**Background**

A toy brand sells flying cameras to families and beginners through large retail chains, and renegotiates its prices with them every year. It needs a foldable camera quadcopter that fits a jacket pocket or small bag, flies from the brand's 2.4 GHz handset and sends video to a phone by Wi-Fi. This is a cheap product: parts count and bench time matter as much as looks. The maker is a consumer-goods firm with moulding, presswork, machining, die cutting, electronics assembly and joining in house, and suppliers for motors, cells, castings, springs, gears and fasteners.

**Goals**

- Fold and unfold by hand, without tools and without removing the propellers.
- Hover for 12 minutes on one charge, drawing 16 W at 3.7 V.
- Aim the camera from level to straight down by remote command, also while standing on the floor.
- Hold its place above an indoor floor without satellite signals.
- Show lights forward, and stop all rotors on command from the handset.
- Let the user change the battery in seconds, and charge it outside the aircraft through the brand's Micro-USB B cable.
- Let a repairer replace a propeller or a worn drive with one small screwdriver.

**Constraints**

- 100,000 aircraft a year.
- Ready to fly, with battery: 128 g.
- Folded: within 140 x 110 x 55 mm.
- Hard landing: 8 N upward on any one leg.
- Handling: 10 N sideways on an open arm, and a 50 N thumb on the power button.
- Dry use, indoors and in calm air outdoors, 0 to 40 °C.
- Battery pack to IEC 62133-2.

## Design

**What the brief fixes**

Four rotors must carry 128 g, so each lifts 32 g in hover and needs a reserve for climbing. At 3.7 V, 16 W is about 4.3 A. The folded box rules the layout, and the 8 N landing rules the hinges, because it acts at the end of a long arm.

**Folding into the box**

1. **Arms on two levels.** The arms are 77.5 mm from hinge to rotor and swing flat through 112°. With all four on one level, the folded front and rear arms would lie side by side. One more 12 mm arm on each flank would take the width from about 97 to 121 mm, over the limit of 110. So the front arms run at 27.4 mm above the floor and the rear ones at 5.8 mm. The rear propeller screws end at 27.0 mm, just under the front arms. The price is an order of folding: rear arms first, because the front legs would strike them.

2. **Motors lying in the arms.** An upright motor with a 20 mm can and a 3 mm pinion needs 23 mm, against the 15.4 mm of the present pod. On two levels that adds 15 mm to a folded height of 49 mm. Even with the rear motors hanging down to the floor, 5.8 mm lower, it would be about 58 mm, over the limit of 55. Lying down, the 8 mm can fits an arm 10.4 mm high.

3. **Folding blades.** Each 116 mm rotor has two polypropylene blades on 3 mm posts. Spin pulls them straight, a knock swings them away, and for packing they lie back along the arm.

**Turning a large rotor with a small motor**

4. **5:1 crown drive.** A large rotor hovers on less power than a small one. It needs about 2.8 mN m in hover, an estimate. The motor gives 0.6 mN m/A x (2 - 0.13) A = 1.1 mN m, so direct drive fails. A 9-tooth pinion on a 45-tooth crown gear gives 1.1 x 5 x 0.85 = 4.7 mN m. Full lift is estimated at 50 g per rotor.

5. **Brushed motors.** Brushless ones would last longer, but each needs a three-phase driver where a brushed motor needs one transistor. At this price we accept brush wear and make the drive replaceable.

6. **Shaft and bearings.** A headed steel shaft runs in two oil-filled bronze bushes in a nylon carrier. Lift pulls the gear's hub against the lower bush. The adapter is set with 0.15 mm of end float: the 8.2 mm nylon tube may grow by about 1%, or 0.08 mm. Acetal crown against nylon pinion avoids running a plastic on itself.

**Hinges that survive a landing**

7. **Bearings above and below.** At a front leg, 8 N x 81 mm is carried by two bearings 7.9 mm apart, so each takes about 82 N sideways. The lower one is a stub in the body. The upper one is an acetal retainer, backed by a fence on the hull side and a peg, so its two screws need not take that force alone.

8. **Detent in the retainer.** The retainer is 1.4 mm thick and also acts as a leaf spring, with ridges that drop into grooves of the arm root. It lets go at about 0.06 N m, or 0.8 N at the rotor; this is an estimate. A separate spring and ball would add eight pieces.

9. **Stops.** Moulded shoulders meet the root about 7 mm from the hinge. A push of 10 N at the rotor becomes 10 x 77.5 / 7 = 111 N there.

**Aiming the camera**

10. **Servo behind, link beside.** The cheek beside the camera has 4.4 mm inside, and the servo is 6.2 mm across its thinnest side. A servo on the tilt axis would widen the camera's box. It sits behind instead, and turns the camera through two equal 5 mm cranks and a link. It gives 8 N mm continuously. A torsion spring that takes up the play needs at most 2.7 N mm.

**Battery and electronics**

11. **A closed battery module.** A bare pouch behind a door is cheaper, but leaves a soft cell in the user's fingers. The 1,100 mAh cell goes into a welded case of flame-retardant ABS with fuse, protection and charger. It has 1 mm over its middle to swell. The case slides in from the tail, and rails refuse it upside down.

12. **Contacts.** Two brass blades carry up to 8.6 A. Their soldered tabs are 2 x 0.6 mm, which gives 7 A/mm².

13. **Boards and leads.** The flight board lies over the battery tunnel. Wi-Fi video, camera and optical-flow modules are bought, since they carry their own optics and software. Motor leads run inside the arms and up through the 3.2 mm bores of the hinge journals, so folding only twists them. The rear leads climb in grooves outside the tunnel. Signal plugs have two, three, four or five pins, so no two are alike.

14. **Power button.** A 50 N thumb passes through the switch into a pin under the board. Its top is 2.46 mm across and sees about 10 MPa.

**Making it, 100,000 a year**

- Body, arms and camera housings: ABS, injection moulded, walls about 1 mm, with draft and rounded inside corners. Diagonal arms share a shell, so two shell shapes serve four arms.
- Carriers, pinions, hubs and adapters: moulded nylon. Crown gears, cranks and retainers: moulded acetal.
- Lamp lenses: moulded polycarbonate. Camera window, cell liner and foam pads: die-cut.
- Rotor shafts: cold headed, knurled, ground and nickel plated. Contacts: stamped brass. Tilt spring: coiled stainless wire.
- Boards: etched and reflowed FR4.
- Bought: motors, bushes, servo, modules, cell, connectors, switch and 64 thread-forming screws in four sizes.

**Assembly and service**

1. Build the camera, spring, servo and link into the split mount, and screw it under the head.
2. Press two bushes into each carrier and a gear onto each shaft. Pass the shaft through the bushes and press on the adapter. Push in the motor, lay the drive in its shell and screw on the cover.
3. Set the arms in the lower body and screw down the retainers.
4. Fit the belly plate with the flow module, then flight board, video module and nose.
5. Plug in the leads and close the top cover with four screws from below.
6. Screw on the propellers. Weld the battery and slide it in.

For service, one screw frees a propeller. A worn drive is replaced with its whole arm, and the spare comes with retainer and plug already on its leads. Four screws release the top cover, two the retainer and one the propeller, which moves to the new arm. The old arm then lifts out with its retainer and plug. A bare drive would be a cheaper spare, and it comes out whole because its adapter passes the pod's hole. But five more screws open the arm, and the lead crimps would have to come out of their plug to pass the journal.

**Check against the brief**

The model does not yet have the changes called for below: it still has the shells and arms of the 139 g estimate, the deck without ribs, the high latch catch and all 64 screws.

- Mass 128 g: missed. Estimates add up to 35 shells + 11 electronics + 33 battery + 44 arms + 8 propellers + 8 camera = 139 g. Full lift is then only 1.4 times the weight. Before release, shells and arms must lose 139 - 128 = 11 g, by thinner walls between hinges and screw bosses. With 17 g of motors untouched, that is 11 / (35 + 44 - 17) = 18% of the rest, and whether walls of about 1 mm can give it has to be worked out against the landing load and the flow of the melt.
- Folded size: met, at about 125 x 97 x 49 mm against 140 x 110 x 55, with the blades laid along the arms.
- 12 minutes at 16 W: missed at the estimated mass. At 128 g an estimated 4.2 A gives 15.5 W, and 80% of the cell lasts 12.6 minutes. At 139 g the rotors need about 13% more power, which uses up that thin margin. It returns only with those 11 g gone, and being just 5% on an estimated current, it must then be proved in flight.
- Folding by hand with propellers on: not shown. The rear propeller screws pass only 27.4 - 27.0 = 0.4 mm under the front arms, and play and warp in 77.5 mm arms can use that up. Both have to be worked out; the folded height leaves 6 mm for raising the front arms.
- Camera from level to straight down: met. It stays 2.2 mm off the floor throughout.
- Position holding, lights, stop command, handset link and Wi-Fi video: provided for; to be tested in flight, with both radios on, as they share 2.4 GHz.
- 8 N landing and 10 N push: to be tested. The roots of the stops are the likely weak spot; their bending under 111 N has to be worked out first, and sets their thickness.
- 50 N on the button: the pin is sound, the deck under it is not. Between the tail's screw posts, 23 mm apart, a strip 7 mm wide and 1.1 mm thick would see 50 x 23 / 8 / 1.4 = 103 MPa, over twice what ABS bears, but first it sags onto the battery 0.3 mm below. It needs ribs from pin to posts; switch and board are to be tested.
- Battery change: to be tested. The latch's barb must rise 0.9 mm to clear its catch, and the stop above the latch leaves it about 1 mm at best: the latch's end can rise 2.4 mm, but the barb sits only 12 mm along its 21 mm. The catch must become lower. Micro-USB charging: to be tested. At 0.3 A a charge takes about 4 hours, which is slow; a spare battery is the remedy.
- Repair with one screwdriver: met. A propeller takes one screw. A worn drive goes with its whole arm, which takes 4 + 2 + 1 = 7 screws and no pick; a bare drive would take twelve, and also a pick to free the lead crimps. The price is a dearer spare in four versions.
- 0 to 40 °C and IEC 62133-2: to be tested.
- 100,000 a year: the processes suit it, but mould cavities and the bench hours for 6.4 million screws a year are still to be worked out.
- Cost: not costed. The 64 screws are a real labour burden. With whole arms as spares, repair needs only 16 of them: 4 in the top cover, 8 at the retainers and 4 on the propellers. For the other 48, snaps and glue are to be costed.

design.py (build123d, millimetres) builds the pieces and their assembly, and ends with product, the parts list, where each made piece names the folder of its shop programs. Its other words: bodies: what moves as one, the first standing still; joins: how the copies of a body hold; joints: a tree, each at 0 in the pose drawn; stops: copies that meet at the end of a range; loops: pins that close a linkage; couples: gears, screws, belts and cables; followers: pushed along until they touch; springs: their two ends; cables: drawn only; order: each copy with the way it comes from, and how far; show: about six seconds of the product at work; bends: pressed aside as the other moves; limbs: a latch, tab or flap that bends as part of its piece; yearly: how many are made in a year; spec: the ratings, loads, sizes and flows of such a product; drives: what moves each axis; tools: tool points with their payload; balances: it walks, flies, swims or balances. Part 1 of 3:

FILE: design.py
"""Folding camera quadcopter, 128 g. The nose points to -y, the aircraft's left side is +x."""

import math
from functools import cache

from build123d import *


WALL, SKIN, DRAFT, FINE_DRAFT, GAP, LEAD_IN = 1.0, 1.1, 1.0, 0.6, 0.1, 0.3  # SKIN: the wall where the melt has far to run
FAR = 200  # reach of a cut that runs right through
SHUT_OFF = 3  # degrees by which an edge leans where the halves of its mould slide onto each other
CORNER, RIB_ROOT = 0.6, 0.3  # inside radii between walls, and at the roots of ribs and bosses

# Thread-forming screws: thread, head, head height, pilot, clearance hole, boss, head pocket
SMALL = dict(d=1.4, head=2.7, high=1.16, pilot=1.1, clear=1.6, boss=3.2, pocket=3.1)
LARGE = dict(d=1.7, head=3.2, high=1.41, pilot=1.35, clear=2.0, boss=3.8, pocket=3.6)
SHORT_SCREW, MIDDLE_SCREW, LONG_SCREW, TIP_ROOM = 4, 5, 6, 0.7

# Skeleton
PIVOT_X, PIVOT_Y, ARM_LENGTH, ARM_SWEEP, FOLD = 22.8, 33, 77.5, 30, 112
FRONT_Z, REAR_Z = 27.4, 5.8  # undersides of the arms, and so the lengths of leg and foot
TILT_Y, TILT_Z, TILT = -51.5, 13.9, 90  # the tilting camera stays 2.2 off the floor, above the skid

# Body. Outlines are (x, y, corner radius) of the left half; side profiles are (y, z).
KEEL_Z, DECK_Z, SEAM_Z = 5.5, 24, 30.4
DECK_TOP = DECK_Z + SKIN
# The back: y, height of the crown, half width and height of the spine's edge, height beside it, half width and height of the flank
BACK_ROWS = [
    (-71, 41.9, 16.0, 41.5, 41.1, 29.0, 38.6),
    (-57, 43.5, 15.5, 42.9, 41.9, 29.0, 38.6),
    (-43, 44.3, 15.0, 43.3, 42.2, 29.0, 38.6),
    (-29, 44.4, 14.5, 43.2, 42.6, 28.0, 38.3),
    (-15, 44.1, 14.0, 42.9, 42.4, 21.5, 37.8),
    (-1, 43.6, 13.5, 42.4, 41.9, 19.0, 37.4),
    (13, 43.0, 13.0, 41.9, 41.4, 19.0, 37.0),
    (27, 42.3, 12.6, 41.3, 40.8, 19.0, 36.3),
    (41, 41.2, 12.2, 40.3, 39.8, 19.0, 35.2),
    (55, 39.4, 11.8, 38.6, 38.1, 18.0, 33.6),
]
CREASE, FLANK_DROP, EDGE_BLEND = 1.2, 4, 1.2
HEAD_GROOVE, HEAD_GROOVE_Z = (1.2, 13, 17.5, -57.5), 41.1  # beside the spine: wide, long, x, y; its floor
TAIL_BEVEL = (53.4, 37.2)  # (y, z) where the back's 45 degree bevel meets the tail
WAIST = 19.1
COVER_PLAN = [(16.3, -67.8, 3), (29, -53, 5), (29, -29, 9), (WAIST, -13, 12), (WAIST, 53.8, 3.5)]  # at the skirt's lowest edge
SHOULDER_PLAN = [(15, 15.3, 0), (29.6, 20.5, 2.5), (29.6, 42.2, 3), (26.8, 46.5, 2.5), (15, 47.6, 0)]  # at the keel
SHOULDER_ROOF = [(10, 24.2), (33, 17.6)]  # (x, z)
PANEL_TOP, PANEL_FOOT, PANEL_END = -7, 6.3, 17  # the raked step in each side: y at the seam, at the keel, and at the arm's slot
SKIRT_BREAK = [(-4, SEAM_Z), (13.5, 19.5), (16, 19.5)]
TAIL_Y, TAIL_CHIN, TAIL_RISE = 50.6, 47.5, 9.5
SLOT_FRONT, SLOT_REAR, SLOT_END = -43, -11, 43.4  # where the arms leave the head and the shoulders
RIM_Z, RIM_LAND = 29, 0.4  # the land keeps the edge of the front arm's slot blunt
BOWL_RIM = [(16.1, -67.4, 3), (28.7, -52.9, 5), (28.7, -29.1, 9), (18.8, -13.1, 12), (18.8, -3, 0)]
BOWL_FLOOR = [(13.5, -59, 3), (20.3, -50.5, 5), (20.3, -29, 9), (17.7, -20, 12), (17.7, -3, 0)]
BOWL_WALL = 1.6  # sets the wall of the bowl's sloping side
HULL, TUNNEL = 17.7, 16.5  # half widths outside and inside, at the keel
CHIN_FOOT, CHIN_TOP, CHIN_BEVEL = -23.5, -31.2, 1.2
WELL_Y = -22.3  # rear edge of the cable well behind the chin
DECK_WINDOWS = [(1.2, 14.5, -7, 7.5), (1.2, 12.5, 12.5, 23), (1.2, 12.5, 25, 35.5), (3.5, 12.5, 37.5, 43)]  # x and y, from and to
LEAD_GROOVE, LEAD_GROOVE_X, LEAD_GROOVE_Z = 5, 16.75, 15.5  # the rear motor leads climb outside the tunnel's wall
GUIDES, GUIDE_RAMP, GUIDE_Z, GUIDE_PLAY = [(-12, 1.2), (8, 1.2), (PIVOT_Y, 7)], 2.5, 13, 0.15  # (y, length) of the pads that centre the battery
HEAD_SCREW, TAIL_SCREW, TAIL_BOSS_Z, SEAT = (19.5, -48.6), (11.6, 49.2), 28.4, 1.2  # a driver passes behind the belly plate
POST_TOP, COLLAR_HIGH = 6.3, 0.9  # collars round the screw bosses locate top cover and belly plate
HEAD_WEB = (1.4, 10, 39.8, 34)  # arches between the head's screw bosses: thick, half width and z of the arch, z at the sides
BELLY_SCREWS, BELLY_BOSS_Z = [(13.2, -17.7), (21.3, 23.5)], 4.3
BELLY_Z, SKID_Z, BELLY_STEP, BELLY_WALL, BELLY_BAND = 2.7, 1.7, 16.5, 1.2, 0.8
BELLY_RIM, BELLY_FLOOR = [(HULL - 0.2, CHIN_FOOT, 2.5), (HULL - 0.2, 22, 0)], [(15.6, -20.8, 2.5), (15.6, 22, 0)]
SKID_RIM = [(HULL, BELLY_STEP - 0.3, 0), (29.5, 20.5, 2.5), (29.5, 42.2, 3), (26.8, 46.4, 2.5), (HULL, TAIL_CHIN, 0)]
SKID_FLOOR = [(15.9, BELLY_STEP + 1.2, 0), (24.8, 20.9, 2.5), (24.8, 36, 3), (22.8, 39.2, 2.5), (15.9, 40, 0)]
VENT, VENT_X, VENT_PITCH, VENT_FIRST, VENT_COUNT = (4.2, 1.3), 11, 3, -12, 9  # size and count
SKID_GROOVE = (1, 20, 28.5, 0.3)  # under each rail: wide, long, y, deep
RAIL_X, RAIL_Y, RAIL_Z, RAIL_WIDE = 14.4, (-13, 47.4), 11.4, 1.4  # they run in the battery's rebates, and refuse it upside down
ENTRY_BEVEL = 0.7  # on the battery's nose, and on the rails and the wall that it passes
FLOW_Y, FLOW_BEZEL, BEZEL_RISE, FLOW_EYE = -8.5, (15.6, 13, 2.5), 0.6, (8.4, 6.4)
FLOW_BOARD, FLOW_Z, FLOW_LENS, FLOW_SCREW_X = (16, 12, 0.8), 7.2, (5.6, 3.6), 5.9
BUTTON_Y, BUTTON_D, BUTTON_TOP, BUTTON_SEAT, BUTTON_FLANGE, BUTTON_STEM = 45, 5.8, 41.2, 38.8, 7.6, 2.6
BUTTON_PLAY, BUTTON_TRAVEL = 0.3, 0.15  # free above the flange, so that the cover never holds the switch down; the switch's stroke
BUTTON_ARM, BUTTON_EYE = (3, 12), (4.4, 1.2)  # the spring arm by which it is screwed to the top cover
BUTTON_ARM_Z = BUTTON_SEAT - BUTTON_PLAY - WALL

# Nose
NOSE_Y, BROW_END, BROW_GROOVE = -67, -54.6, 15.6
BROW_TOP = [(22.5, 40.1), (25.5, 39.2), (30, 36.2)]  # (x, z)
LAMP_X, LAMP_Z, LAMP_D, LAMP_TUBE, LAMP_BARREL, LAMP_SEAT = 21.6, 35.8, 6.4, 8.6, 3.9, 2.6
LENS_EARS = (2, 8, 1.2)  # wide, across both, thick: they lie between brow and lamp board
GATE_EAR = 2.6  # the lower ear is wider, so that the stub of its gate always points into the open head
LAMP_BOARD, LAMP_BOARD_Y, LAMP_BOARD_Z, LAMP_SCREW_X, LAMP_SLOT_X, LAMP_LEADS = (48.6, 7.6, 0.8), -55.5, 35.2, 8, 13, 1.25
NOSE_SCREW_Y, NOSE_LUG, NOSE_LUG_Z = -61.5, (5.4, 1.2), SEAM_Z + GAP / 2  # the brow's forked lug is screwed to the lower body

# Arm: x from the pivot to the rotor, z from its underside. Hand A folds toward +y.
ARM_HALF, ARM_HIGH, ARM_BEVEL, ARM_DRAFT, ARM_WALL = 5.9, 10.4, 2.6, 1.5, 0.95
ROOT_HALF, ROOT_LOW, ROOT_TOP, ROOT_ROOF, ROOT_END = 4.8, 1.8, 8.2, 1.8, 12  # ROOT_ROOF: in walls; it carries the journal
STEP_X, STEP_RAMP, STEP_SKEW = 20.5, 3, 25
POD_D, POD_HIGH, POD_DRAFT, POD_EDGE, POD_HOLE, POD_FLANGE = 17, 15.4, 2, 0.9, 5.6, 0.2
EAR, EAR_D, EAR_HIGH, POD_NOSE = (-8.4, 6.8), 3.6, 8.6, 9.4  # screw bosses, from the rotor's axis
ARM_SCREWS_X, ARM_SCREW_SEAT = (29, 42), 1.4
ARM_VENT, ARM_VENTS = (3.6, 1.3), (57, 5.2, 4.6)  # cooling slots under the motor: middle, pitch along and across
LEG_X, LEG_BASE, LEG_TIP, LEG_LEAN, LEG_CORE, LEG_WALL = 3.3, (4.2, 9), (2.6, 4.8), 0.6, 10, 1.15
FOOT_X, FOOT_BASE, FOOT_TIP, FOOT_CORE = 2, (4.2, 10), (3.2, 8), 4.6
LEG_PAD = (14.7, 5.4, 1.8)  # outside, inside, top: it spreads the leg's load and locates the pod
JOURNAL_D, JOURNAL_BORE, JOURNAL_HIGH, STUB_D, ARM_PLAY, SOCKET_D = 5.2, 3.2, 1.8, 4.4, 0.15, 7.2
RETAINER_D, RETAINER_THICK, RETAINER_REACH, RETAINER_SCREWS = 8.6, 1.4, 9.2, 2.1
RETAINER_PEG, RETAINER_PEG_X, RETAINER_HOLE, FENCE_FROM = 1.4, 10.3, 1.8, 2.9  # a peg and a fence locate it, and its screws fit closely
DETENT_DEEP, DETENT_FLANK, DETENT_TIP, DETENT_PRELOAD, DETENT_FROM = 0.5, 50, 0.3, 0.2, 2.8  # to the vee's point; it lets go at about 0.06 N m
OPEN_STOP, FOLD_STOP, STOP_TOP, STOP_THICK, PEDESTAL_WEB = (5, 9), (5.5, 12), 4.4, 2.8, (1.4, 10.5)  # shoulders along the root's flanks
ROOT_FLANK = ROOT_HALF - ROOT_LOW * math.tan(math.radians(ARM_DRAFT))

# Rotor drive: z as in the arm, x from the rotor's axis
MOTOR_D, MOTOR_LONG, MOTOR_SHAFT, MOTOR_FACE, MOTOR_Z, MOTOR_LEADS = 8, 20, 1, 9.6, 5.2, 2.3
MODULE, PINION_TEETH, CROWN_TEETH, PRESSURE_ANGLE, SHIFT, BACKLASH = 0.3, 9, 45, 20, 0.4, 0.1
PINION_X, PINION_TIP, PINION_ROOT, PINION_BORE = (5.4, 8.4), 1.76, 1.08, 0.95
CROWN_FACE, CROWN_HUB, CROWN_HUB_Z, CROWN_WEB_Z, CROWN_TIP_Z = (6.4, 7.2), 4.6, (1.95, 4.4), (2.35, 3.35), 4.05  # the teeth start outside the radius that rolls on the pinion's base circle
CARRIER_TUBE, CARRIER_Z, CARRIER_PLATE, CARRIER_DISC, CHEEK_WALL, CHEEK_LONG, CHEEK_HALF, PINION_HOLE = 7, (4.4, 12.6), (8.1, 9.3), 13.6, 0.7, 10, 3, 4
BUSH_D, BUSH_BORE, BUSH_LONG, BUSH_GRIP = 5, 2, 2, 0.08  # ISO 2795, sold sized and filled with oil
SHAFT_HEAD, SHAFT_HEAD_HIGH, SHAFT_KNURL, SHAFT_JOURNAL, SHAFT_END, SHAFT_TOP = 3.4, 0.6, 2.1, 1.95, 1.6, 15.2
MOTOR_KNURL_TEETH, MOTOR_KNURL_DEEP = 8, 0.08
# The adapter is pressed down onto a feeler gauge on the upper bush, with the shaft's head on an anvil, before the drive goes into its arm
END_FLOAT = 0.15
ADAPTER_D, ADAPTER_FOOT, ADAPTER_DRIVE, ADAPTER_FLATS = 4.8, CARRIER_Z[1] + END_FLOAT, 3.8, 3
BITE, CRUSH, CRUSH_RIB = 0.09, 0.1, 0.6  # a knurl or flatted shaft over its bore; how far a crush rib stands into the motor's seat, and its diameter
PLUG_GRIP, HINGE_PLAY, TILT_PLAY, PILOT_PLAY = 0.06, 0.2, 0.1, 0.1

# Propeller
BLADE_PIVOT, BLADE_EYE, BLADE_THICK, POST_D = 7, 6.4, 1.7, 3
HUB_Z, HUB_PLATE, HUB_DISC = 15.9, 1.1, 8.4
BLADE_Z = HUB_Z + HUB_PLATE + GAP + BLADE_THICK / 2
CAP_Z = BLADE_Z + BLADE_THICK / 2 + GAP
# Blade: x from its pivot, leading and trailing edge, pitch angle, camber, thickness in the middle and at the edges, rise
BLADE_ROWS = [
    (1.9, 2.3, 2.3, 0, 0, 1.5, 1.3, 0),
    (4, 2.7, 2.9, 0, 0, 1.5, 1.3, 0),
    (6.5, 3.5, 4.3, 4, 0.1, 1.45, 1.05, 0),
    (10, 5.0, 6.9, 14, 0.45, 1.3, 0.8, 0),
    (14.5, 6.0, 8.8, 19, 0.8, 1.15, 0.7, 0.1),
    (21, 6.0, 8.6, 17, 0.85, 1.05, 0.7, 0.25),
    (30, 5.4, 7.4, 13.5, 0.7, 0.95, 0.7, 0.5),
    (39, 4.7, 6.0, 11, 0.55, 0.9, 0.7, 0.8),
    (46, 4.1, 4.9, 9.5, 0.4, 0.85, 0.7, 1.05),
    (49.3, 3.3, 4.3, 9, 0.3, 0.85, 0.7, 1.2),
    (51, 1.4, 3.3, 9, 0.1, 0.8, 0.7, 1.3),
]
BLADE_FOLD = (-131, 117)  # until the blade meets the cap, and the hub
TUCK = (42, -128, 60)  # for folding: the hub's angle to its arm, and the angles of its blades

# Camera, about its tilt axis
CAMERA, CAMERA_FACE, CAMERA_SPLIT, CAMERA_BACK, CAMERA_TAIL = (21, 16.4, 3.8), -9.2, -2.5, 7.3, (19, 12, 3.8)
CAMERA_WINDOW, WINDOW_THICK, APERTURE, FACE_WALL, FACE_EDGE = (15.6, 11.6, 2.2), 0.5, 5.2, 1.7, 1.3
LENS_BEZEL = (8.6, 7, 0.25)  # the ring round the lens, behind the window: outside, inside, deep
SENSOR, SENSOR_DEEP, LENS_D, LENS_LONG, CAMERA_SCREW_X, CAMERA_SCREW_Y, RIBBON_SLOT = 8, 3.5, 6, 2.6, 6.6, 5.7, (7, 1.4)
SENSOR_RIB_X, CAMERA_LAP = 3.4, 1.2  # ribs square the sensor, and reach into the back half
TRUNNION, TRUNNION_END, COLLAR, DRIVE_D, DRIVE_FLATS = 2.6, 14.9, 4.6, 3.6, 2.8
MOUNT_HALF, BAY_HALF, BAY_END, MOUNT_Z, MOUNT_NOSE, MOUNT_FRAME = 16.4, 10.9, -40.5, 7.5, (-59.3, 6.2, 22.2, 7.2), (2.6, 0.6)
MOUNT_SCREW, MOUNT_LUG_Z, BEARING_X = (13.2, -35.2), 19.8, 12.6
SILL_Z, TONGUE, TIE_SPIGOT, TIE_SEAT = 12.5, (1.4, 10.4, 2), (3, 1), 2.1  # the wall ahead of the servo; its tongue (high, z, long) and a spigot locate the halves
SERVO_Y, SERVO_Z, SERVO_X, SERVO_WIDE, SERVO_SPAN = -35.9, 11.9, (-6.5, 9.5), 6.2, (8.7, 23.9)
CRANK, CRANK_ANGLE, CRANK_THICK, CRANK_HUB, CRANK_PIN, LINK_EYE, LINK_BAR, LINK_END = 5, 37, 1.5, 5.6, 1.8, 3.8, (1.8, 1.2), 15.1
CRANK_TIP = Vector(CRANK, 0).rotate(Axis.Z, CRANK_ANGLE)
MOUNT_TIE = Vector(SERVO_Y, SERVO_Z) + CRANK_TIP + Vector((LINK_EYE + LARGE["boss"]) / 2, 0).rotate(Axis.Z, CRANK_ANGLE - 95)  # its boss stops the link at level
# A torsion spring lifts the camera against all play of link and servo, with 1.4 N mm at level and 2.7 straight down
SPRING_WIRE, SPRING_RADIUS, SPRING_PITCH, SPRING_COILS, SPRING_LEGS, SPRING_PRELOAD, SPRING_X = 0.3, 2.8, 0.34, 5, (7, 4.8), 90, -15
SPRING_PEG, SPRING_PEG_Z, SPRING_PEG_END, SPRING_STUD_Y = 1.6, 5.2, -14.2, 6  # its legs press on a peg of the camera and a stud of the cheek
SPRING_FLANGE = 6.6  # keeps its coil on the cheek's bearing

# Electronics
BOARD_Z, BOARD_THICK = 29, 0.8
BOARD_PLAN = [(14, -23.5, 1.5), (14, 24, 1.5), (7, 24, 1), (7, 49, 1.5)]
BOARD_SCREWS, BOARD_RESTS = [(11.2, -10.6), (-11.2, -10.6), (0, 39)], (11.2, 10)
MOTOR_SOCKET_X, MOTOR_SOCKET_Y, MOTOR_SOCKET, MOTOR_PLUG, MOTOR_PITCH = 9.9, (-16.9, 17.4), (5.9, 7.6, 4.8), (4.7, 3.4, 2.2), 2  # JST PH, side entry
MOTOR_MOUTH, PIN_HOLE = 6.25, 0.75
SIGNAL_SOCKET, SIGNAL_PLUG, SIGNAL_PITCH = (2.9, 4.25), (1.9, 2.05), 1  # JST SH, top entry
SIGNALS = {"video": (4, 4.45, -12.6), "flow": (5, -3.95, -12.6), "servo": (3, -3.8, -6.8), "lamps": (2, 3.8, -6.8)}  # pins, x, y; no two plugs are alike
SWITCH, SWITCH_KNOB, SWITCH_HIGH = (4.2, 3.2, 1.8), 2.2, 2.5
BAROMETER, FOAM, FOAM_WINDOW, FOAM_CAP, PAD_CORNER = (0, 20.2), (6.8, 6.8, 2), 3.6, 1.5, 1
CONTACT_X, CONTACT_THICK, CONTACT_LEG, CONTACT_TIP, CONTACT_Z, CONTACT_TAB = 3.2, 0.6, (-20.7, -17.3), -10.5, (14.8, 17.8), 2
CONTACT_SLOT = (0.9, 2.8)
CRADLE, CRADLE_Z, CRADLE_ROOM = (5.5, -22.1, -15.7), (12.6, 14.6), 4.3  # takes the contacts' tangs: half width and y; z of its floor; half width inside
VIDEO_BOARD, VIDEO_Y, VIDEO_Z, VIDEO_SCREWS, VIDEO_CAN = (22, 19, 0.8), -42.5, 32, [(8.6, -35.4), (-8.6, -49.6)], (12, 12, 2)
RIBBON_SOCKET = (9, 3, 1.2)  # on top of the video module, at its rear edge
RIBBON_WELL, SERVO_LEAD, SERVO_WELL = (7, -53, -41.3), (-9.3, -35.8), (3.4, 5.8, 0.5)  # the servo's plug passes its well

# Battery module
PACK_HALF, PACK_Y, PACK_Z, PACK_CORNERS = 15.6, (-15.5, 57), (9.7, 23.7), (1.5, 2.5)
PACK_LID_Z, PACK_RIB_Z, PACK_RIB_X, REBATE_X = 22.7, RAIL_Z + WALL, 9, 13.4
WELD_RIDGE = (0.5, 0.3)  # the lid's energy director: wide, high
LATCH_HALF, LATCH_ROOT, LATCH_END, LATCH_SLIT, BARB, BARB_RAMP, THUMB, LATCH_LIFT = 7, 34, 54.9, 1, 1, 3, (49.2, 1.6), 6.3
CATCH_Y, CATCH_PLAY, LATCH_SWELL, LATCH_FOOT = TAIL_CHIN - 1.2, 0.3, 0.7, 7  # the latch tapers from its root, which is this much thicker
LATCH_STOP = (8, 1.2, 54.3, 12.7)  # wide, thick, y, z: keeps a thumb from forcing the latch into the cell
GRIP, GRIP_PITCH, GRIP_COUNT, SIDE_GRIP, SIDE_GRIP_Y = (1.2, 0.5), 2.6, 7, 0.8, (51.6, 53.9)
# The cell lies on a liner, and tape holds only its ends, squeezed by a third: between them it has 1 mm to swell
CELL, CELL_Y, CELL_TAPE, CELL_TAPE_Y, CELL_LINER = (28, 49, 9), 28.5, (24, 5, 1.5), 20, (28.4, 48, 0.3)
PACK_BOARD, PACK_BOARD_Y = (28.8, 17.4, 0.8), -5.45
RECEPTACLE, RECEPTACLE_Y, BLADE_SLOT, BLADE_FUNNEL = (10.4, 5.2, 5.6), -11.5, 1.4, 0.4
USB, USB_Y, USB_WINDOW, USB_FLANGE, USB_OVERHANG = (7.5, 5.2, 2.5), -7, (8.4, 3.4), 0.25, 0.68  # Micro-USB B; its flared mouth hangs over the board's edge
CHARGE_LAMP, CHARGE_LAMP_HOLE = (12.4, -12.9), 1.4
PACK_POSTS = [(-12.9, 2.2), (7, -12.6)]


# Sketches and features that all pieces use

def both(half):
    """A whole outline from its left half."""
    return [*half, *((-x, *rest) for x, *rest in reversed(half))]


def inset(corners, by):
    """An anticlockwise outline moved inward."""
    moved = []
    for before, corner, after in zip(corners[-1:] + corners[:-1], corners, corners[1:] + corners[:1]):
        here = Vector(*corner[:2])
        a, b = (here - Vector(*before[:2])).normalized(), (Vector(*after[:2]) - here).normalized()
        to = here + (a + b).rotate(Axis.Z, 90) * (by / (1 + a.dot(b)))
        radius = corner[2] if len(corner) > 2 else 0
        moved.append((to.X, to.Y, radius and max(radius - math.copysign(1, a.cross(b).Z) * by, 0.5)))
    return moved


def outline(corners):
    """A polygon; a third number rounds that corner."""
    points = [corner[:2] for corner in corners]
    clockwise = sum(a[0] * b[1] - b[0] * a[1] for a, b in zip(points, points[1:] + points[:1])) < 0
    with BuildSketch() as sketch:
        Polygon(*(points[::-1] if clockwise else points), align=None)
        for x, y, *radius in corners:
            if radius and radius[0]:
                fillet(sketch.vertices().sort_by_distance((x, y, 0))[0], radius[0])
    return sketch.face()


def span(x0, x1, y0, y1, radius=0):
    return outline([(x0, y0, radius), (x1, y0, radius), (x1, y1, radius), (x0, y1, radius)])


def plate(wide, long, radius=0, x=0, y=0):
    return span(x - wide / 2, x + wide / 2, y - long / 2, y + long / 2, radius)


def disc(d, x=0, y=0):
    with BuildSketch() as sketch:
        with Locations((x, y)):
            Circle(d / 2)
    return sketch.face()


def slot(wide, long, x=0, y=0):
    with BuildSketch() as sketch:
        with Locations((x, y)):
            SlotOverall(max(wide, long), min(wide, long), rotation=90 * (long > wide))
    return sketch.face()


def flatted(d, flats):
    """A round with two flats, square to the sketch's x."""
    with BuildSketch() as sketch:
        Circle(d / 2)
        Rectangle(flats, 2 * d, mode=Mode.INTERSECT)
    return sketch.face()


def knurled(over, deep, teeth):
    """A straight knurl, by the diameter over its tips."""
    return outline([tuple(Vector(over / 2 - deep * (n % 2), 0).rotate(Axis.Z, 180 * n / teeth))[:2] for n in range(2 * teeth)])


def pad(sketch, start, end, draft=0, along="Z", mode=Mode.ADD):
    """Extrudes a sketch between two places on an axis; with draft it narrows toward the end."""
    plane, sign = {"X": (Plane.YZ, 1), "Y": (Plane.XZ, -1), "Z": (Plane.XY, 1)}[along]
    solid = extrude(sketch, abs(end - start), taper=draft, mode=Mode.PRIVATE)
    if (end - start) * sign < 0:
        solid = solid.mirror(Plane.XY)
    add(plane.offset(start * sign) * solid, mode=mode)


def cut(sketch, start, end, draft=0, along="Z"):
    pad(sketch, start, end, draft, along, Mode.SUBTRACT)


def trim(sketch, along):
    """Keeps what lies within a profile, seen along an axis."""
    pad(sketch, -FAR, FAR, 0, along, Mode.INTERSECT)


def blend(lower, z0, upper, z1, mode=Mode.ADD):
    loft([Pos(0, 0, z0) * lower, Pos(0, 0, z1) * upper], ruled=True, mode=mode)


def turned(profile, mode=Mode.ADD):
    """Revolves a (radius, z) profile about z."""
    add(revolve(Plane.XZ * outline(profile), Axis.Z, mode=Mode.PRIVATE), mode=mode)


def pilot(screw, x, y, mouth, end, along="Z", draft=0):
    """The cored hole for a thread-forming screw; with draft it has its size halfway down."""
    cut(disc(screw["pilot"] + abs(end - mouth) * slope(draft), x, y), mouth, end, draft, along)


def near(value, *places):
    return any(abs(value - place) < 2 * GAP for place in places)


def round_inside(builder, radius, where=lambda x, y, z: True):
    """Rounds the sharp inside corners of a piece, or those whose middles lie where asked."""
    part, sides, corners = builder.part, {}, []
    for face in part.faces():
        for edge in face.edges():
            sides.setdefault(edge, []).append(face)
    for edge, faces in sides.items():
        middle = edge @ 0.5
        if len(faces) == 2 and where(*middle):
            first, second = (face.normal_at(middle) for face in faces)
            if first.get_angle(second) > 40 and part.is_inside(middle + (first - second) * GAP / 4):
                corners.append(edge)
    fillet(corners, radius)


def slope(degrees):
    return math.tan(math.radians(degrees))


def leaning(at, z0, z):
    """Where a shut-off edge that passes a place at one height lies at another."""
    return at + (z - z0) * slope(SHUT_OFF)


def ahead_of(y, z, overhang=False):
    """From the side: all that lies ahead of a shut-off edge through (y, z). Its top leans forward, or overhangs to the rear."""
    return outline([(-FAR, 0), *((leaning(y, z, end) if overhang else leaning(y, end, z), end) for end in (0, FAR)), (-FAR, FAR)])


def hinge_place(front, side=1):
    """The frame of an arm, open."""
    heading = (-ARM_SWEEP if front else ARM_SWEEP) * side + 90 * (1 - side)
    return Pos(side * PIVOT_X, -PIVOT_Y if front else PIVOT_Y, FRONT_Z if front else REAR_Z) * Rot(0, 0, heading)


# Body

SHOULDER_Z = REAR_Z + ROOT_TOP + 2 * GAP  # the rear arms swing between the ledge and this edge
LEDGE_Z = REAR_Z + ROOT_LOW - 2 * GAP
SKIRT_FOOT = leaning(SKIRT_BREAK[-1][0], SHOULDER_Z, SKIRT_BREAK[-1][1])
SKIRT = [(-FAR, SEAM_Z), *SKIRT_BREAK, (SKIRT_FOOT, SHOULDER_Z), (TAIL_CHIN + GAP, SHOULDER_Z), (TAIL_Y + 1.2, DECK_Z + GAP), (FAR, DECK_Z + GAP)]
UNDER_SKIRT = [(-FAR, -FAR), (FAR, -FAR), *reversed(SKIRT)]
AHEAD_OF_STEP = [(-FAR, -FAR), (PANEL_FOOT, -FAR), (PANEL_FOOT, KEEL_Z), (PANEL_TOP, SEAM_Z), (-FAR, SEAM_Z)]
CHIN_RAKE = (CHIN_TOP - CHIN_FOOT) / (DECK_Z - KEEL_Z)


def back_section(row, wall):
    y, crown, spine, edge, beside, half, flank = row
    with BuildSketch(Plane.XZ.offset(-y)) as section:
        with BuildLine():
            ridge, foot, side = (spine - 0.2 * wall, edge - wall), (spine + CREASE - 0.3 * wall, beside - wall), (half - 0.6 * wall, flank - 0.9 * wall)
            bulge = (foot[0] + 0.55 * (side[0] - foot[0]), foot[1] + 0.27 * (side[1] - foot[1]))
            low = (side[0] + 2, side[1] - FLANK_DROP)
            ThreePointArc((-ridge[0], ridge[1]), (0, crown - wall), ridge)
            for k in (1, -1):
                Line(*[(k * x, z) for x, z in (ridge, foot)])
                Spline(*[(k * x, z) for x, z in (foot, bulge, side, low)])
                Line((k * low[0], low[1]), (k * low[0], 0))
            Line((low[0], 0), (-low[0], 0))
        make_face()
    return section.sketch.face()


@cache
def cover_form(wall=0.0):
    """The solid skin of head, back and shoulders; with a wall, the room inside it."""
    with BuildPart() as shoulder:
        pad(outline(inset(SHOULDER_PLAN, wall)), KEEL_Z, DECK_Z + 1, DRAFT)
        (x0, z0), (x1, z1) = SHOULDER_ROOF
        trim(outline([(x0, 0), (x1, 0), (x1, z1 - wall), (x0, z0 - wall)]), "Y")
        fillet(shoulder.faces().sort_by(Axis.Z)[-1].edges().filter_by(lambda edge: edge.center().X > WAIST - 2), CORNER if wall else EDGE_BLEND)
    with BuildPart() as form:
        loft([back_section(row, wall) for row in BACK_ROWS])
        pad(outline(inset(both(COVER_PLAN), wall)), SHOULDER_Z - 1, 2 * DECK_Z, DRAFT, mode=Mode.INTERSECT)
        y, z, reach = TAIL_BEVEL[0] - wall * math.sqrt(2), TAIL_BEVEL[1], 10
        cut(outline([(y + reach, z - reach), (y + reach, z + reach), (y - reach, z + reach)]), -FAR, FAR, along="X")
        add([shoulder.part, shoulder.part.mirror(Plane.YZ)])
    return form.part


def arm_slot(z):
    """One half of the front arms' slot from the side, from the seam up or down to z; it is widest at the seam."""
    flare = leaning(0, SEAM_Z, FRONT_Z + ROOT_TOP + 2 * GAP)
    ease = flare - leaning(0, 0, abs(z - SEAM_Z))
    return outline([(SLOT_FRONT - flare, SEAM_Z), (SLOT_FRONT - ease, z), (SLOT_REAR + ease, z), (SLOT_REAR + flare, SEAM_Z)])


def brow_room(gap=0.0):
    x, z = BROW_TOP[-1]
    with BuildPart() as room:
        pad(outline(both([(leaning(x, SEAM_Z, z), SEAM_Z), *reversed(BROW_TOP)])), -FAR, 0, along="Y")
        trim(ahead_of(BROW_END - gap, SEAM_Z), "X")
    return room.part


@cache
def cover_cutaway():
    """All that lies under the top cover's edge: the seam, the front arms' slots and the brow."""
    with BuildPart() as cutaway:
        pad(outline(UNDER_SKIRT), -FAR, FAR, along="X")
        pad(arm_slot(FRONT_Z + ROOT_TOP + 2 * GAP), -FAR, FAR, along="X")
        add(brow_room())
    return cutaway.part


def head_grooves():
    wide, long, x, y = HEAD_GROOVE
    with BuildPart() as grooves:
        for k in (1, -1):
            pad(slot(wide, long, k * x, y), HEAD_GROOVE_Z, 2 * DECK_Z)
    return grooves.part


@cache
def make_top_cover():
    with BuildPart() as web:
        (x, y), (thick, half, arch, edge) = HEAD_SCREW, HEAD_WEB
        pad(plate(4 * x, thick, 0, 0, y), 2 * DECK_Z, edge, FINE_DRAFT)
        cut(outline(both([(x - 1, edge), (half, arch, half)])), -FAR, FAR, along="Y")
    with BuildPart() as fittings:
        add(web.part)
        for k in (1, -1):
            for (x, y), z in ((HEAD_SCREW, SEAM_Z), (TAIL_SCREW, TAIL_BOSS_Z)):
                pad(disc(LARGE["boss"] + 0.4, k * x, y), 2 * DECK_Z, z, FINE_DRAFT)
                pilot(LARGE, k * x, y, z, z + LONG_SCREW - SEAT + TIP_ROOM)
        pad(disc(BUTTON_D + 2.2 * WALL, 0, BUTTON_Y), BUTTON_SEAT, 2 * DECK_Z)
        pad(disc(SMALL["boss"] + 0.2, 0, BUTTON_Y - BUTTON_ARM[1]), 2 * DECK_Z, BUTTON_ARM_Z, FINE_DRAFT)
        pilot(SMALL, 0, BUTTON_Y - BUTTON_ARM[1], BUTTON_ARM_Z, BUTTON_ARM_Z - BUTTON_EYE[1] + SHORT_SCREW + 0.55)
        wide, long, x, y = HEAD_GROOVE
        for k in (1, -1):  # the wall behind the head's grooves
            pad(slot(wide + 2 * WALL, long + 2 * WALL, k * x, y), HEAD_GROOVE_Z - WALL + GAP, 2 * DECK_Z)
        for k in (1, -1):  # ribs that keep the lamp board down in its slots
            pad(plate(1.1, 3.4, 0, k * LAMP_SLOT_X, LAMP_BOARD_Y + 0.4), LAMP_BOARD_Z + LAMP_BOARD[1] / 2 + 2 * GAP, 2 * DECK_Z)
        add(cover_form(WALL / 2), mode=Mode.INTERSECT)
    with BuildPart() as cover:
        add(cover_form())
        add(cover_form(SKIN), mode=Mode.SUBTRACT)
        add(cover_cutaway(), mode=Mode.SUBTRACT)
        add(fittings.part)
        cut(disc(BUTTON_D + 0.3, 0, BUTTON_Y), BUTTON_SEAT, 2 * DECK_Z)
        add(head_grooves(), mode=Mode.SUBTRACT)
        # Rounded inside: the shoulders' roots, the head's flanks, the web's root and the button's screw boss
        round_inside(cover, CORNER, lambda x, y, z: near(x, WAIST, -WAIST) and PANEL_END < y < TAIL_CHIN and SHOULDER_Z + WALL < z < DECK_Z)
        round_inside(cover, CORNER, lambda x, y, z: abs(x) > PIVOT_X and SLOT_FRONT < y < -PIVOT_Y and z > LAMP_Z + WALL)
        round_inside(cover, CORNER, lambda x, y, z: abs(y - HEAD_SCREW[1]) < WALL and abs(x) < HEAD_SCREW[0] - 2 and z > HEAD_WEB[2] + WALL)
        round_inside(cover, RIB_ROOT, lambda x, y, z: math.hypot(x, y - BUTTON_Y + BUTTON_ARM[1]) < SMALL["boss"] and z > BUTTON_SEAT + 2 * WALL)
    return cover.part


@cache
def bowl_form(wall=0.0):
    """The underside of the head; with a wall, the room inside it."""
    with BuildPart() as form:
        rim = outline(inset(both(BOWL_RIM), wall * 1.1))
        low, high = DECK_Z + wall * SKIN / WALL, RIM_Z - RIM_LAND + wall * (BOWL_WALL - WALL)
        blend(outline(inset(both(BOWL_FLOOR), wall * (BOWL_WALL - 0.5))), low, rim, high)
        pad(rim, high, SEAM_Z + wall)
        if wall:
            pad(plate(2 * TUNNEL, 10, 0, 0, BOWL_RIM[-1][1]), low, SEAM_Z + wall)
    return form.part


def chin_plan(half, y, end):
    return outline(both([(half - CHIN_BEVEL, y), (half, y + CHIN_BEVEL), (half, end)]))


@cache
def cable_well():
    """The room behind the raked chin, which is open to the top."""
    with BuildPart() as well:
        low, high, plans = KEEL_Z + WALL, DECK_TOP + WALL, []
        for z in (low, high):
            half, front = leaning(TUNNEL - 0.5, high, z), CHIN_FOOT + 1.1 * WALL + CHIN_RAKE * (z - KEEL_Z)
            plans.append(outline(both([(half, front, CORNER - GAP), (half, leaning(WELL_Y + GAP, low, z), 0)])))
        blend(plans[0], low, plans[1], high)
        half = (CRADLE[0] + CRADLE_ROOM) / 2  # the cradle's front wall stands into it
        cut(span(-half, half, leaning(WELL_Y + GAP, low, CRADLE_Z[0]), 0), CRADLE_Z[0], high, FINE_DRAFT)
    return well.part


def lead_groove():
    with BuildPart() as groove:
        pad(span(LEAD_GROOVE_X, WAIST, PIVOT_Y - LEAD_GROOVE / 2, PIVOT_Y + LEAD_GROOVE / 2), DECK_TOP, LEAD_GROOVE_Z, FINE_DRAFT)
    return groove.part


def cradle_room():
    """Where the battery contacts stand, with a funnelled slot for each tang"""
    low, high = CRADLE_Z
    wide, long = CONTACT_THICK + PILOT_PLAY, CONTACT_TAB + PILOT_PLAY
    with BuildPart() as room:
        pad(span(-CRADLE_ROOM, CRADLE_ROOM, CONTACT_LEG[0] - 2 * GAP, 0, CORNER), DECK_TOP, high, FINE_DRAFT)
        fillet(room.faces().sort_by(Axis.Z)[0].edges(), RIB_ROOT)
        trim(ahead_of(CRADLE[2], DECK_TOP, overhang=True), "X")
        for k in (1, -1):
            pad(plate(wide + 2 * LEAD_IN, long + 2 * LEAD_IN, 0, k * CONTACT_X, CONTACT_Y), high, high - 2 * LEAD_IN, math.degrees(math.atan(0.5)))
            pad(plate(wide, long, 0, k * CONTACT_X, CONTACT_Y), high, low)
    return room.part


def collar_bore(d, x, y, z):
    """The flared seat in which a boss of another piece stands."""
    add(Pos(x, y, z) * Cone((d + PILOT_PLAY) / 2, (d + PILOT_PLAY + LEAD_IN) / 2, COLLAR_HIGH, align=(Align.CENTER, Align.CENTER, Align.MIN), mode=Mode.PRIVATE), mode=Mode.SUBTRACT)


def hinge_seat(front):
    """Socket, retainer pedestal and both stops of one arm, in the arm's frame"""
    hand, floor = (1, DECK_TOP - FRONT_Z) if front else (-1, KEEL_Z - REAR_Z + WALL / 2)
    grow = (ROOT_LOW + WALL - floor) * slope(DRAFT)
    with BuildPart() as seat:
        pad(disc(SOCKET_D + 2 * grow), floor, ROOT_LOW, DRAFT)
        pad(span(*OPEN_STOP, -hand * (ROOT_FLANK - grow), -hand * (ROOT_FLANK + STOP_THICK)), floor, STOP_TOP, DRAFT)
        with Locations(Rot(0, 0, hand * FOLD)):
            pad(span(*FOLD_STOP, hand * (ROOT_FLANK - grow), hand * (ROOT_FLANK + STOP_THICK)), floor, STOP_TOP, DRAFT)
        with Locations(Rot(0, 0, hand * (ARM_SWEEP - 90))):
            top, wide, edge = ROOT_TOP + GAP / 2, LARGE["boss"] + 2 * grow, RETAINER_D / 2 + PILOT_PLAY / 4
            end, high = RETAINER_SCREWS + wide / 2, top + RETAINER_THICK
            left, right = RETAINER_REACH - wide / 2, RETAINER_REACH + wide / 2
            corners = [(left, -hand * (edge + WALL), 0), (right, -hand * (edge + WALL), 0), (right, hand * end, wide / 2 - GAP), (left, hand * end, wide / 2 - GAP)]
            pad(outline(corners), floor, top, DRAFT)
            thick, long = PEDESTAL_WEB  # ties the pedestal to the hull's wall
            pad(plate(thick + 2 * GAP, long, 0, RETAINER_REACH, -hand * long / 2), floor, top - 2 * GAP, FINE_DRAFT)
            # Lift and landing push the retainer toward the hull, against this fence
            fence = [(edge - GAP, floor), (edge, top), (edge, high), (edge + LEAD_IN, high + LEAD_IN), (edge + 1.3, high + LEAD_IN), (edge + 1.4, floor)]
            pad(outline([(-hand * y, z) for y, z in fence]), FENCE_FROM, RETAINER_REACH, along="X")
            with Locations((RETAINER_PEG_X, 0)):
                r = RETAINER_PEG / 2
                turned([(0, top), (r, top), (r, high - LEAD_IN), (r - 0.2, high - GAP), (0, high - GAP)])
            for k in (1, -1):
                pilot(LARGE, RETAINER_REACH, k * RETAINER_SCREWS, top, high - LONG_SCREW - TIP_ROOM, draft=FINE_DRAFT)
    return seat.part


@cache
def make_lower_body():
    left = span(0, FAR, -FAR, FAR)
    with BuildPart() as panel:
        pad(span(-WAIST - 0.15, WAIST + 0.15, 2 * PANEL_TOP, PANEL_END), KEEL_Z, SEAM_Z, DRAFT)
        trim(outline(UNDER_SKIRT), "X")
        cut(span(-TUNNEL - WALL, TUNNEL + WALL, -FAR, FAR), DECK_TOP, FAR)
        pad(span(-HULL, HULL, 2 * PANEL_TOP, TAIL_Y + 1), KEEL_Z, DECK_TOP, FINE_DRAFT)
        trim(ahead_of(TAIL_Y, TAIL_RISE), "X")
        cut(outline(AHEAD_OF_STEP), -FAR, FAR, along="X")
        cut(outline([(TAIL_CHIN, KEEL_Z), (TAIL_Y + 1, KEEL_Z), (TAIL_Y + 1, TAIL_RISE), (TAIL_Y, TAIL_RISE)]), -FAR, FAR, along="X")
    with BuildPart() as ledge:
        pad(outline(SHOULDER_PLAN), KEEL_Z, SHOULDER_Z, DRAFT)
        cut(outline(inset(SHOULDER_PLAN, WALL + GAP)), SHOULDER_Z, LEDGE_Z, DRAFT)
        cut(outline([(PANEL_END - 2, LEDGE_Z), (SLOT_END, LEDGE_Z), (SLOT_END + GAP, SHOULDER_Z), (PANEL_END - 2, SHOULDER_Z)]), -FAR, FAR, along="X")
        cut(outline(inset(SHOULDER_PLAN, BELLY_WALL + 1.7)), KEEL_Z, LEDGE_Z - WALL)
        add(hinge_place(False) * hinge_seat(False))
        pad(disc(SMALL["boss"], *BELLY_SCREWS[1]), LEDGE_Z - WALL / 2, BELLY_BOSS_Z)
    with BuildPart() as head_fittings:
        add(hinge_place(True) * hinge_seat(True))
        pad(disc(POST_TOP, *HEAD_SCREW), DECK_Z, SEAM_Z + COLLAR_HIGH, DRAFT)
        pad(disc(SMALL["boss"] + 0.4, 0, NOSE_SCREW_Y), DECK_Z, NOSE_LUG_Z, DRAFT)
        y0, y1 = LAMP_BOARD_Y - GAP, LAMP_BOARD_Y + LAMP_BOARD[2] + GAP
        foot = LAMP_BOARD_Z - LAMP_BOARD[1] / 2
        pad(span(LAMP_SLOT_X - 0.75, LAMP_SLOT_X + 0.75, y0 - 1.6, y1 + 1.6), DECK_TOP - GAP, foot + 2, DRAFT)
        cut(span(0, FAR, y0, y1), foot, FAR)
        with BuildPart(mode=Mode.PRIVATE) as room:
            add(bowl_form(WALL / 2))
            pad(outline(both(BOWL_RIM)), RIM_Z - GAP, FAR)
        add(room.part, mode=Mode.INTERSECT)
    with BuildPart() as tunnel:
        pad(span(-TUNNEL, TUNNEL, WELL_Y, FAR, 0.8), KEEL_Z, DECK_Z, FINE_DRAFT)
        fillet(tunnel.faces().sort_by(Axis.Z)[-1].edges(), CORNER)
    with BuildPart() as cradle:  # for the battery's contacts
        pad(span(-CRADLE[0], *CRADLE[:2], 0), DECK_TOP, CRADLE_Z[0], FINE_DRAFT)
        trim(ahead_of(CRADLE[2], DECK_TOP, overhang=True), "X")
    with BuildPart() as screen:  # the wall behind the front arm's slot
        pad(span(TUNNEL - CORNER, TUNNEL + GAP, SLOT_FRONT + 0.5, SLOT_REAR + 1), DECK_Z + WALL / 2, DECK_TOP)
        pad(span(TUNNEL, HULL, SLOT_FRONT + 0.5, SLOT_REAR + 1), DECK_TOP, FRONT_Z + ROOT_TOP, FINE_DRAFT)
        round_inside(screen, CORNER - GAP, lambda x, y, z: x < TUNNEL + GAP / 2)
    with BuildPart() as body:
        blend(chin_plan(HULL - 0.2, CHIN_FOOT, PANEL_END), KEEL_Z, chin_plan(HULL, CHIN_TOP, PANEL_END), DECK_Z)
        add(bowl_form())
        trim(outline(AHEAD_OF_STEP), "X")
        add(panel.part)
        add(bowl_form(WALL), mode=Mode.SUBTRACT)
        trim(left, "Z")
        cut(arm_slot(RIM_Z), -FAR, FAR, along="X")
        add([ledge.part, head_fittings.part])
        pad(disc(SOCKET_D, PIVOT_X, -PIVOT_Y), FRONT_Z, DECK_TOP)  # the socket's bulge under the head
        add(tunnel.part, mode=Mode.SUBTRACT)
        add([cradle.part, screen.part])
        add(cable_well(), mode=Mode.SUBTRACT)
        # The arm sockets and the rear motor's way up
        cut(disc(STUB_D + ARM_PLAY, PIVOT_X, -PIVOT_Y), FRONT_Z + ROOT_LOW, FRONT_Z - 3 * GAP)
        cut(disc(STUB_D + ARM_PLAY, PIVOT_X, PIVOT_Y), 0, REAR_Z + ROOT_LOW)
        for y, long in GUIDES:
            x, half = PACK_HALF + GUIDE_PLAY, long / 2
            pad(outline([(x, y - half), (x, y + half), (TUNNEL + 0.2, y + half + GUIDE_RAMP), (TUNNEL + 0.6, y), (TUNNEL + 0.2, y - half - GUIDE_RAMP / 2)]), DECK_Z, GUIDE_Z, FINE_DRAFT)
        add(lead_groove(), mode=Mode.SUBTRACT)
        # Screw bosses for the top cover and the belly plate; the front one also stops the battery
        pad(disc(POST_TOP, *TAIL_SCREW), DECK_Z, TAIL_BOSS_Z + COLLAR_HIGH, DRAFT)
        for (x, y), z in ((HEAD_SCREW, SEAM_Z), (TAIL_SCREW, TAIL_BOSS_Z)):
            cut(disc(LARGE["pocket"] + 0.2, x, y), DECK_Z, z - SEAT, DRAFT)
            cut(disc(LARGE["clear"], x, y), DECK_Z, z)
            collar_bore(LARGE["boss"], x, y, z)
        x, y = BELLY_SCREWS[0]
        pad(disc(2 * (PACK_Y[0] - y), x, y), DECK_Z, KEEL_Z, DRAFT)
        pad(span(x, TUNNEL + 0.5, y - 0.7, y + 0.7), DECK_Z, KEEL_Z + 2, FINE_DRAFT)
        pilot(SMALL, x, y, KEEL_Z, KEEL_Z + SHORT_SCREW)
        cut(disc(2.2, x, y), DECK_TOP, KEEL_Z + 2 * SHORT_SCREW, DRAFT)
        pilot(SMALL, *BELLY_SCREWS[1], BELLY_BOSS_Z, LEDGE_Z)
        cut(disc(SMALL["clear"], *MOUNT_SCREW), DECK_Z, DECK_TOP)
        # The deck is lightened, and carries the flight board
        for window in DECK_WINDOWS:
            cut(span(*window, 1.5), DECK_Z, DECK_TOP)
        pad(disc(2.6, *BOARD_RESTS), DECK_TOP, BOARD_Z, DRAFT)
        trim(left, "Z")
        # Rounded inside: under the head, round its rim, at the hinges' ledges, and along the deck and the front boss's rib
        round_inside(body, CORNER, lambda x, y, z: near(z, DECK_Z) and near(y, CHIN_TOP) or near(z, RIM_Z + GAP) and y < SLOT_FRONT - 2)
        round_inside(body, CORNER - GAP, lambda x, y, z: near(z, LEDGE_Z, DECK_TOP) and near(x, HULL) and abs(abs(y) - PIVOT_Y) < 2)
        round_inside(body, CORNER - GAP, lambda x, y, z: near(z, DECK_TOP) and near(x, TUNNEL + WALL) and abs(y) < 2)
        round_inside(body, CORNER - GAP, lambda x, y, z: abs(y - BELLY_SCREWS[0][1]) < WALL and near(x, TUNNEL - GAP) and GUIDE_Z < z < DECK_Z - WALL)
        mirror(about=Plane.YZ)
        pad(disc(2.6, 0, BUTTON_Y), DECK_TOP, BOARD_Z, DRAFT)  # takes the finger's force under the switch
        for places, screw, top in ((BOARD_SCREWS, LARGE, BOARD_Z), (VIDEO_SCREWS, SMALL, VIDEO_Z)):
            for x, y in places:
                pad(disc(screw["boss"] + 0.2, x, y), DECK_TOP, top, DRAFT)
                pilot(screw, x, y, top, top - MIDDLE_SCREW, draft=FINE_DRAFT)
        pilot(SMALL, 0, NOSE_SCREW_Y, NOSE_LUG_Z, NOSE_LUG_Z + SKIN - SHORT_SCREW - TIP_ROOM)
        # The wall between camera and servo, with a lead-in for the servo; the contacts' room, and the ways for leads
        face, foot = SERVO_Y - SERVO_WIDE / 2 - GAP, SILL_Z + 2 * GAP
        wall = [(BAY_END, DECK_Z), (face, DECK_Z), (face - GAP, foot + 1.5), (face - 0.6, foot), (BAY_END + GAP, foot)]
        pad(outline(wall), 2 * GAP - BAY_HALF, BAY_HALF - 2 * GAP, along="X")
        round_inside(body, CORNER - GAP, lambda x, y, z: near(z, DECK_Z) and near(y, BAY_END, face) and near(x, 0))
        add(cradle_room(), mode=Mode.SUBTRACT)
        cut(span(-CRADLE_ROOM, CRADLE_ROOM, CRADLE[2] - WALL, CONTACT_TIP + 0.5), DECK_TOP, DECK_Z, FINE_DRAFT)
        cut(span(-RIBBON_WELL[0] / 2, RIBBON_WELL[0] / 2, *RIBBON_WELL[1:], 1), DECK_Z, DECK_TOP)
        cut(plate(*SERVO_WELL, *SERVO_LEAD), DECK_Z, DECK_TOP)
    return body.part


@cache
def belly_form(wall=0.0):
    with BuildPart() as form:
        for floor, z, rim in ((BELLY_FLOOR, BELLY_Z, BELLY_RIM), (SKID_FLOOR, SKID_Z, SKID_RIM)):
            edge, top = outline(inset(both(rim), wall * BELLY_WALL)), KEEL_Z - BELLY_BAND + wall / 2
            blend(outline(inset(both(floor), 0.7 * wall)), z + wall, edge, top)
            pad(edge, top, KEEL_Z)
    return form.part


BELLY_SEATS = [(*BELLY_SCREWS[0], KEEL_Z), (*BELLY_SCREWS[1], BELLY_BOSS_Z)]

@cache
def make_belly_plate():
    with BuildPart() as fittings:
        for k in (1, -1):
            for x, y, z in BELLY_SEATS:
                pad(disc(SMALL["pocket"] + 2 * WALL, k * x, y), SKID_Z, z)
            x, y, z = BELLY_SEATS[1]
            pad(disc(SMALL["pocket"] + 2 * WALL, k * x, y), z, z + COLLAR_HIGH)
            collar_bore(SMALL["boss"], k * x, y, z)
            pad(span(k * RAIL_X - RAIL_WIDE / 2, k * RAIL_X + RAIL_WIDE / 2, *RAIL_Y), SKID_Z, RAIL_Z, FINE_DRAFT)
            pad(disc(SMALL["boss"] + 0.2, k * FLOW_SCREW_X, FLOW_Y), BELLY_Z, FLOW_Z, DRAFT)
        pad(span(-RAIL_X, RAIL_X, CATCH_Y, TAIL_CHIN), KEEL_Z - 1, PACK_Z[0] - GAP, FINE_DRAFT)  # the battery's latch hooks behind this wall
        foot = [(CATCH_Y - 2, KEEL_Z - 1), (CATCH_Y + GAP, KEEL_Z - 1), (CATCH_Y + GAP, KEEL_Z + 2), (CATCH_Y - GAP, KEEL_Z - 2 * GAP, 2 * CORNER)]
        pad(outline(foot), -RAIL_X, RAIL_X, along="X")
        for z, half in ((PACK_Z[0] - GAP, RAIL_X - RAIL_WIDE / 2), (RAIL_Z, TUNNEL)):
            cut(outline([(TAIL_CHIN - ENTRY_BEVEL, z), (TAIL_CHIN, z), (TAIL_CHIN, z - ENTRY_BEVEL)]), -half, half, along="X")
        with BuildPart(mode=Mode.PRIVATE) as room:
            add(belly_form(WALL / 2))
            pad(plate(2 * TUNNEL, FAR), KEEL_Z, FAR)
        add(room.part, mode=Mode.INTERSECT)
    with BuildPart() as belly:
        add(belly_form())
        add(belly_form(SKIN), mode=Mode.SUBTRACT)
        add(fittings.part)
        # Rounded inside: the roots of the rails and of the bosses
        inner, outer = RAIL_X - RAIL_WIDE / 2, RAIL_X + RAIL_WIDE / 2
        round_inside(belly, CORNER - GAP, lambda x, y, z: near(abs(x), inner) and z < KEEL_Z - WALL and y > RAIL_Y[0] + WALL)
        round_inside(belly, CORNER - GAP, lambda x, y, z: near(abs(x), outer) and near(z, SKID_Z + SKIN) and y > BELLY_SCREWS[1][1])
        round_inside(belly, RIB_ROOT, lambda x, y, z: near(abs(x), outer) and z < KEEL_Z - WALL and abs(y) < BELLY_STEP / 2)
        round_inside(belly, RIB_ROOT, lambda x, y, z: near(y, FLOW_Y) and near(z, BELLY_Z + SKIN) or near(y, BELLY_SCREWS[1][1]) and near(z, SKID_Z + SKIN))
        pad(plate(*FLOW_BEZEL, 0, FLOW_Y), BELLY_Z, BELLY_Z - BEZEL_RISE, 30)
        with Locations((0, FLOW_Y)):
            mouth, throat = FLOW_EYE[0] / 2, FLOW_EYE[1] / 2
            turned([(0, BELLY_Z - BEZEL_RISE), (mouth, BELLY_Z - BEZEL_RISE), (throat, BELLY_Z + 0.4), (throat, KEEL_Z), (0, KEEL_Z)], Mode.SUBTRACT)
        for k in (1, -1):
            pilot(SMALL, k * FLOW_SCREW_X, FLOW_Y, FLOW_Z, FLOW_Z + FLOW_BOARD[2] - SHORT_SCREW - TIP_ROOM)
            for x, y, z in BELLY_SEATS:
                cut(disc(SMALL["pocket"], k * x, y), 0, z - WALL)
                cut(disc(SMALL["clear"], k * x, y), 0, z)
            wide, long, y, deep = SKID_GROOVE
            cut(slot(wide, long, k * RAIL_X, y), 0, SKID_Z + deep)
        with Locations((0, VENT_FIRST + VENT_PITCH * (VENT_COUNT - 1) / 2)), GridLocations(2 * VENT_X - 0.6, VENT_PITCH, 2, VENT_COUNT):
            cut(slot(*VENT), 0, BELLY_Z + SKIN)
    return belly.part


@cache
def brow_form(wall=0.0):
    with BuildPart() as form:
        pad(outline(inset(both(COVER_PLAN), wall)), SHOULDER_Z - 1, 2 * DECK_Z, DRAFT)
    return form.part


LAMP_SCREWS = [(k * LAMP_SCREW_X, LAMP_BOARD_Z) for k in (1, -1)]


@cache
def make_nose_brow():
    with BuildPart() as fittings:
        for k in (1, -1):
            pad(disc(LAMP_TUBE + 0.3, k * LAMP_X, LAMP_Z), NOSE_Y - 1, LAMP_BOARD_Y, FINE_DRAFT, "Y")
        for x, z in LAMP_SCREWS:
            pad(disc(SMALL["boss"] + 0.2, x, z), NOSE_Y - 1, LAMP_BOARD_Y, FINE_DRAFT, "Y")
            pilot(SMALL, x, z, LAMP_BOARD_Y, LAMP_BOARD_Y - MIDDLE_SCREW, "Y", FINE_DRAFT)
        pad(plate(*NOSE_LUG, 0, 0, SEAM_Z + NOSE_LUG[1] / 2), NOSE_Y + 0.7, NOSE_SCREW_Y + 2, FINE_DRAFT, "Y")
        cut(slot(SMALL["clear"], SMALL["clear"] + 4, 0, NOSE_SCREW_Y + 2), SEAM_Z, SEAM_Z + NOSE_LUG[1])
        add(brow_form(WALL / 2), mode=Mode.INTERSECT)
    with BuildPart() as brow:
        add(brow_form())
        add(brow_form(1.4 * WALL), mode=Mode.SUBTRACT)
        add(fittings.part)
        add(brow_room(GAP / 2), mode=Mode.INTERSECT)
        for k in (1, -1):
            cut(disc(LAMP_D, k * LAMP_X, LAMP_Z), -FAR, 0, along="Y")
            cut(disc(LAMP_D + 2 * GAP, k * LAMP_X, LAMP_Z), NOSE_Y, LAMP_BOARD_Y - LAMP_SEAT, FINE_DRAFT, "Y")
            cut(plate(LENS_EARS[0] + 2 * GAP, 2 * LAMP_TUBE, 0, k * LAMP_X, LAMP_Z), LAMP_BOARD_Y, LAMP_BOARD_Y - LENS_EARS[2], along="Y")
            cut(plate(GATE_EAR + 2 * GAP, LAMP_TUBE, 0, k * LAMP_X, LAMP_Z - LAMP_TUBE / 2), LAMP_BOARD_Y, LAMP_BOARD_Y - LENS_EARS[2], along="Y")
            cut(plate(1, FAR, 0, k * (BROW_GROOVE - 1), 0), -FAR, NOSE_Y - GAP, along="Y")
    return brow.part


@cache
def make_lamp_lens():
    with BuildPart() as lens:
        pad(plate(*LENS_EARS[:2]), 0, LENS_EARS[2])
        pad(span(-GATE_EAR / 2, GATE_EAR / 2, -LENS_EARS[1] / 2, 0), 0, LENS_EARS[2])
        for r, mode in ((LAMP_D / 2 - GAP / 2, Mode.ADD), (LAMP_D / 2 - 1.25 * WALL, Mode.SUBTRACT)):
            with BuildSketch(Plane.XZ):
                with BuildLine():
                    mouth = r + (mode == Mode.SUBTRACT) * GAP
                    Polyline((0, LAMP_BARREL + r), (0, 0), (mouth, 0), (r, LAMP_BARREL))
                    RadiusArc((r, LAMP_BARREL), (0, LAMP_BARREL + r), -r)
                make_face()
            revolve(axis=Axis.Z, mode=mode)
    return lens.part


SWITCH_TOP = BOARD_Z + BOARD_THICK + SWITCH_HIGH


@cache
def make_power_button():
    r, flange, stem, seat = BUTTON_D / 2, BUTTON_FLANGE / 2, BUTTON_STEM / 2, BUTTON_SEAT - BUTTON_PLAY
    with BuildPart() as button:
        turned([
            (0, SWITCH_TOP), (stem - GAP, SWITCH_TOP), (stem, BUTTON_ARM_Z), (flange, BUTTON_ARM_Z), (flange, seat), (r, seat),
            (r, BUTTON_TOP, 0.4), (r - 0.9, BUTTON_TOP), (r - 2, BUTTON_TOP - 0.5), (0, BUTTON_TOP - 0.5),
        ])
        (wide, long), (eye, high) = BUTTON_ARM, BUTTON_EYE
        pad(span(-wide / 2, wide / 2, -long, 0), BUTTON_ARM_Z, BUTTON_ARM_Z - WALL)
        pad(disc(eye, 0, -long), BUTTON_ARM_Z, BUTTON_ARM_Z - high)
        cut(disc(SMALL["clear"], 0, -long), BUTTON_ARM_Z, BUTTON_ARM_Z - high)
    return button.part


# Arms

STEP_FRAME = Pos(STEP_X, 0, 0) * Rot(0, 0, -STEP_SKEW)
POD_SCREWS = [(ARM_LENGTH + EAR[0], EAR[1]), (ARM_LENGTH + EAR[0], -EAR[1]), (ARM_LENGTH + POD_NOSE, 0)]
DETENT_ANGLES = (ARM_SWEEP, ARM_SWEEP - FOLD)


def beam_plan(wall=0.0):
    with BuildSketch() as plan:
        root, half = ROOT_HALF - wall, ARM_HALF - wall
        with BuildLine():
            Polyline((0, -root), (ROOT_END, -root), (STEP_X, -half), (ARM_LENGTH, -half), (ARM_LENGTH, half), (STEP_X, half), (ROOT_END, root), (0, root))
            ThreePointArc((0, root), (-root, 0), (0, -root))
        make_face()
    return plan.face()


def nose_plan(grow=0.0):
    """The teardrop that carries the screw at the pod's tip."""
    r = EAR_D / 2 + grow
    with BuildSketch() as plan:
        with BuildLine():
            tip = [Vector(ARM_LENGTH + POD_NOSE, 0) + Vector(r, 0).rotate(Axis.Z, angle) for angle in (-55, 0, 55)]
            ThreePointArc(*tip)
            Polyline(tip[2], (ARM_LENGTH + 5, 5.2 + grow), (ARM_LENGTH + 5, -5.2 - grow), tip[0])
        make_face()
    return plan.face()
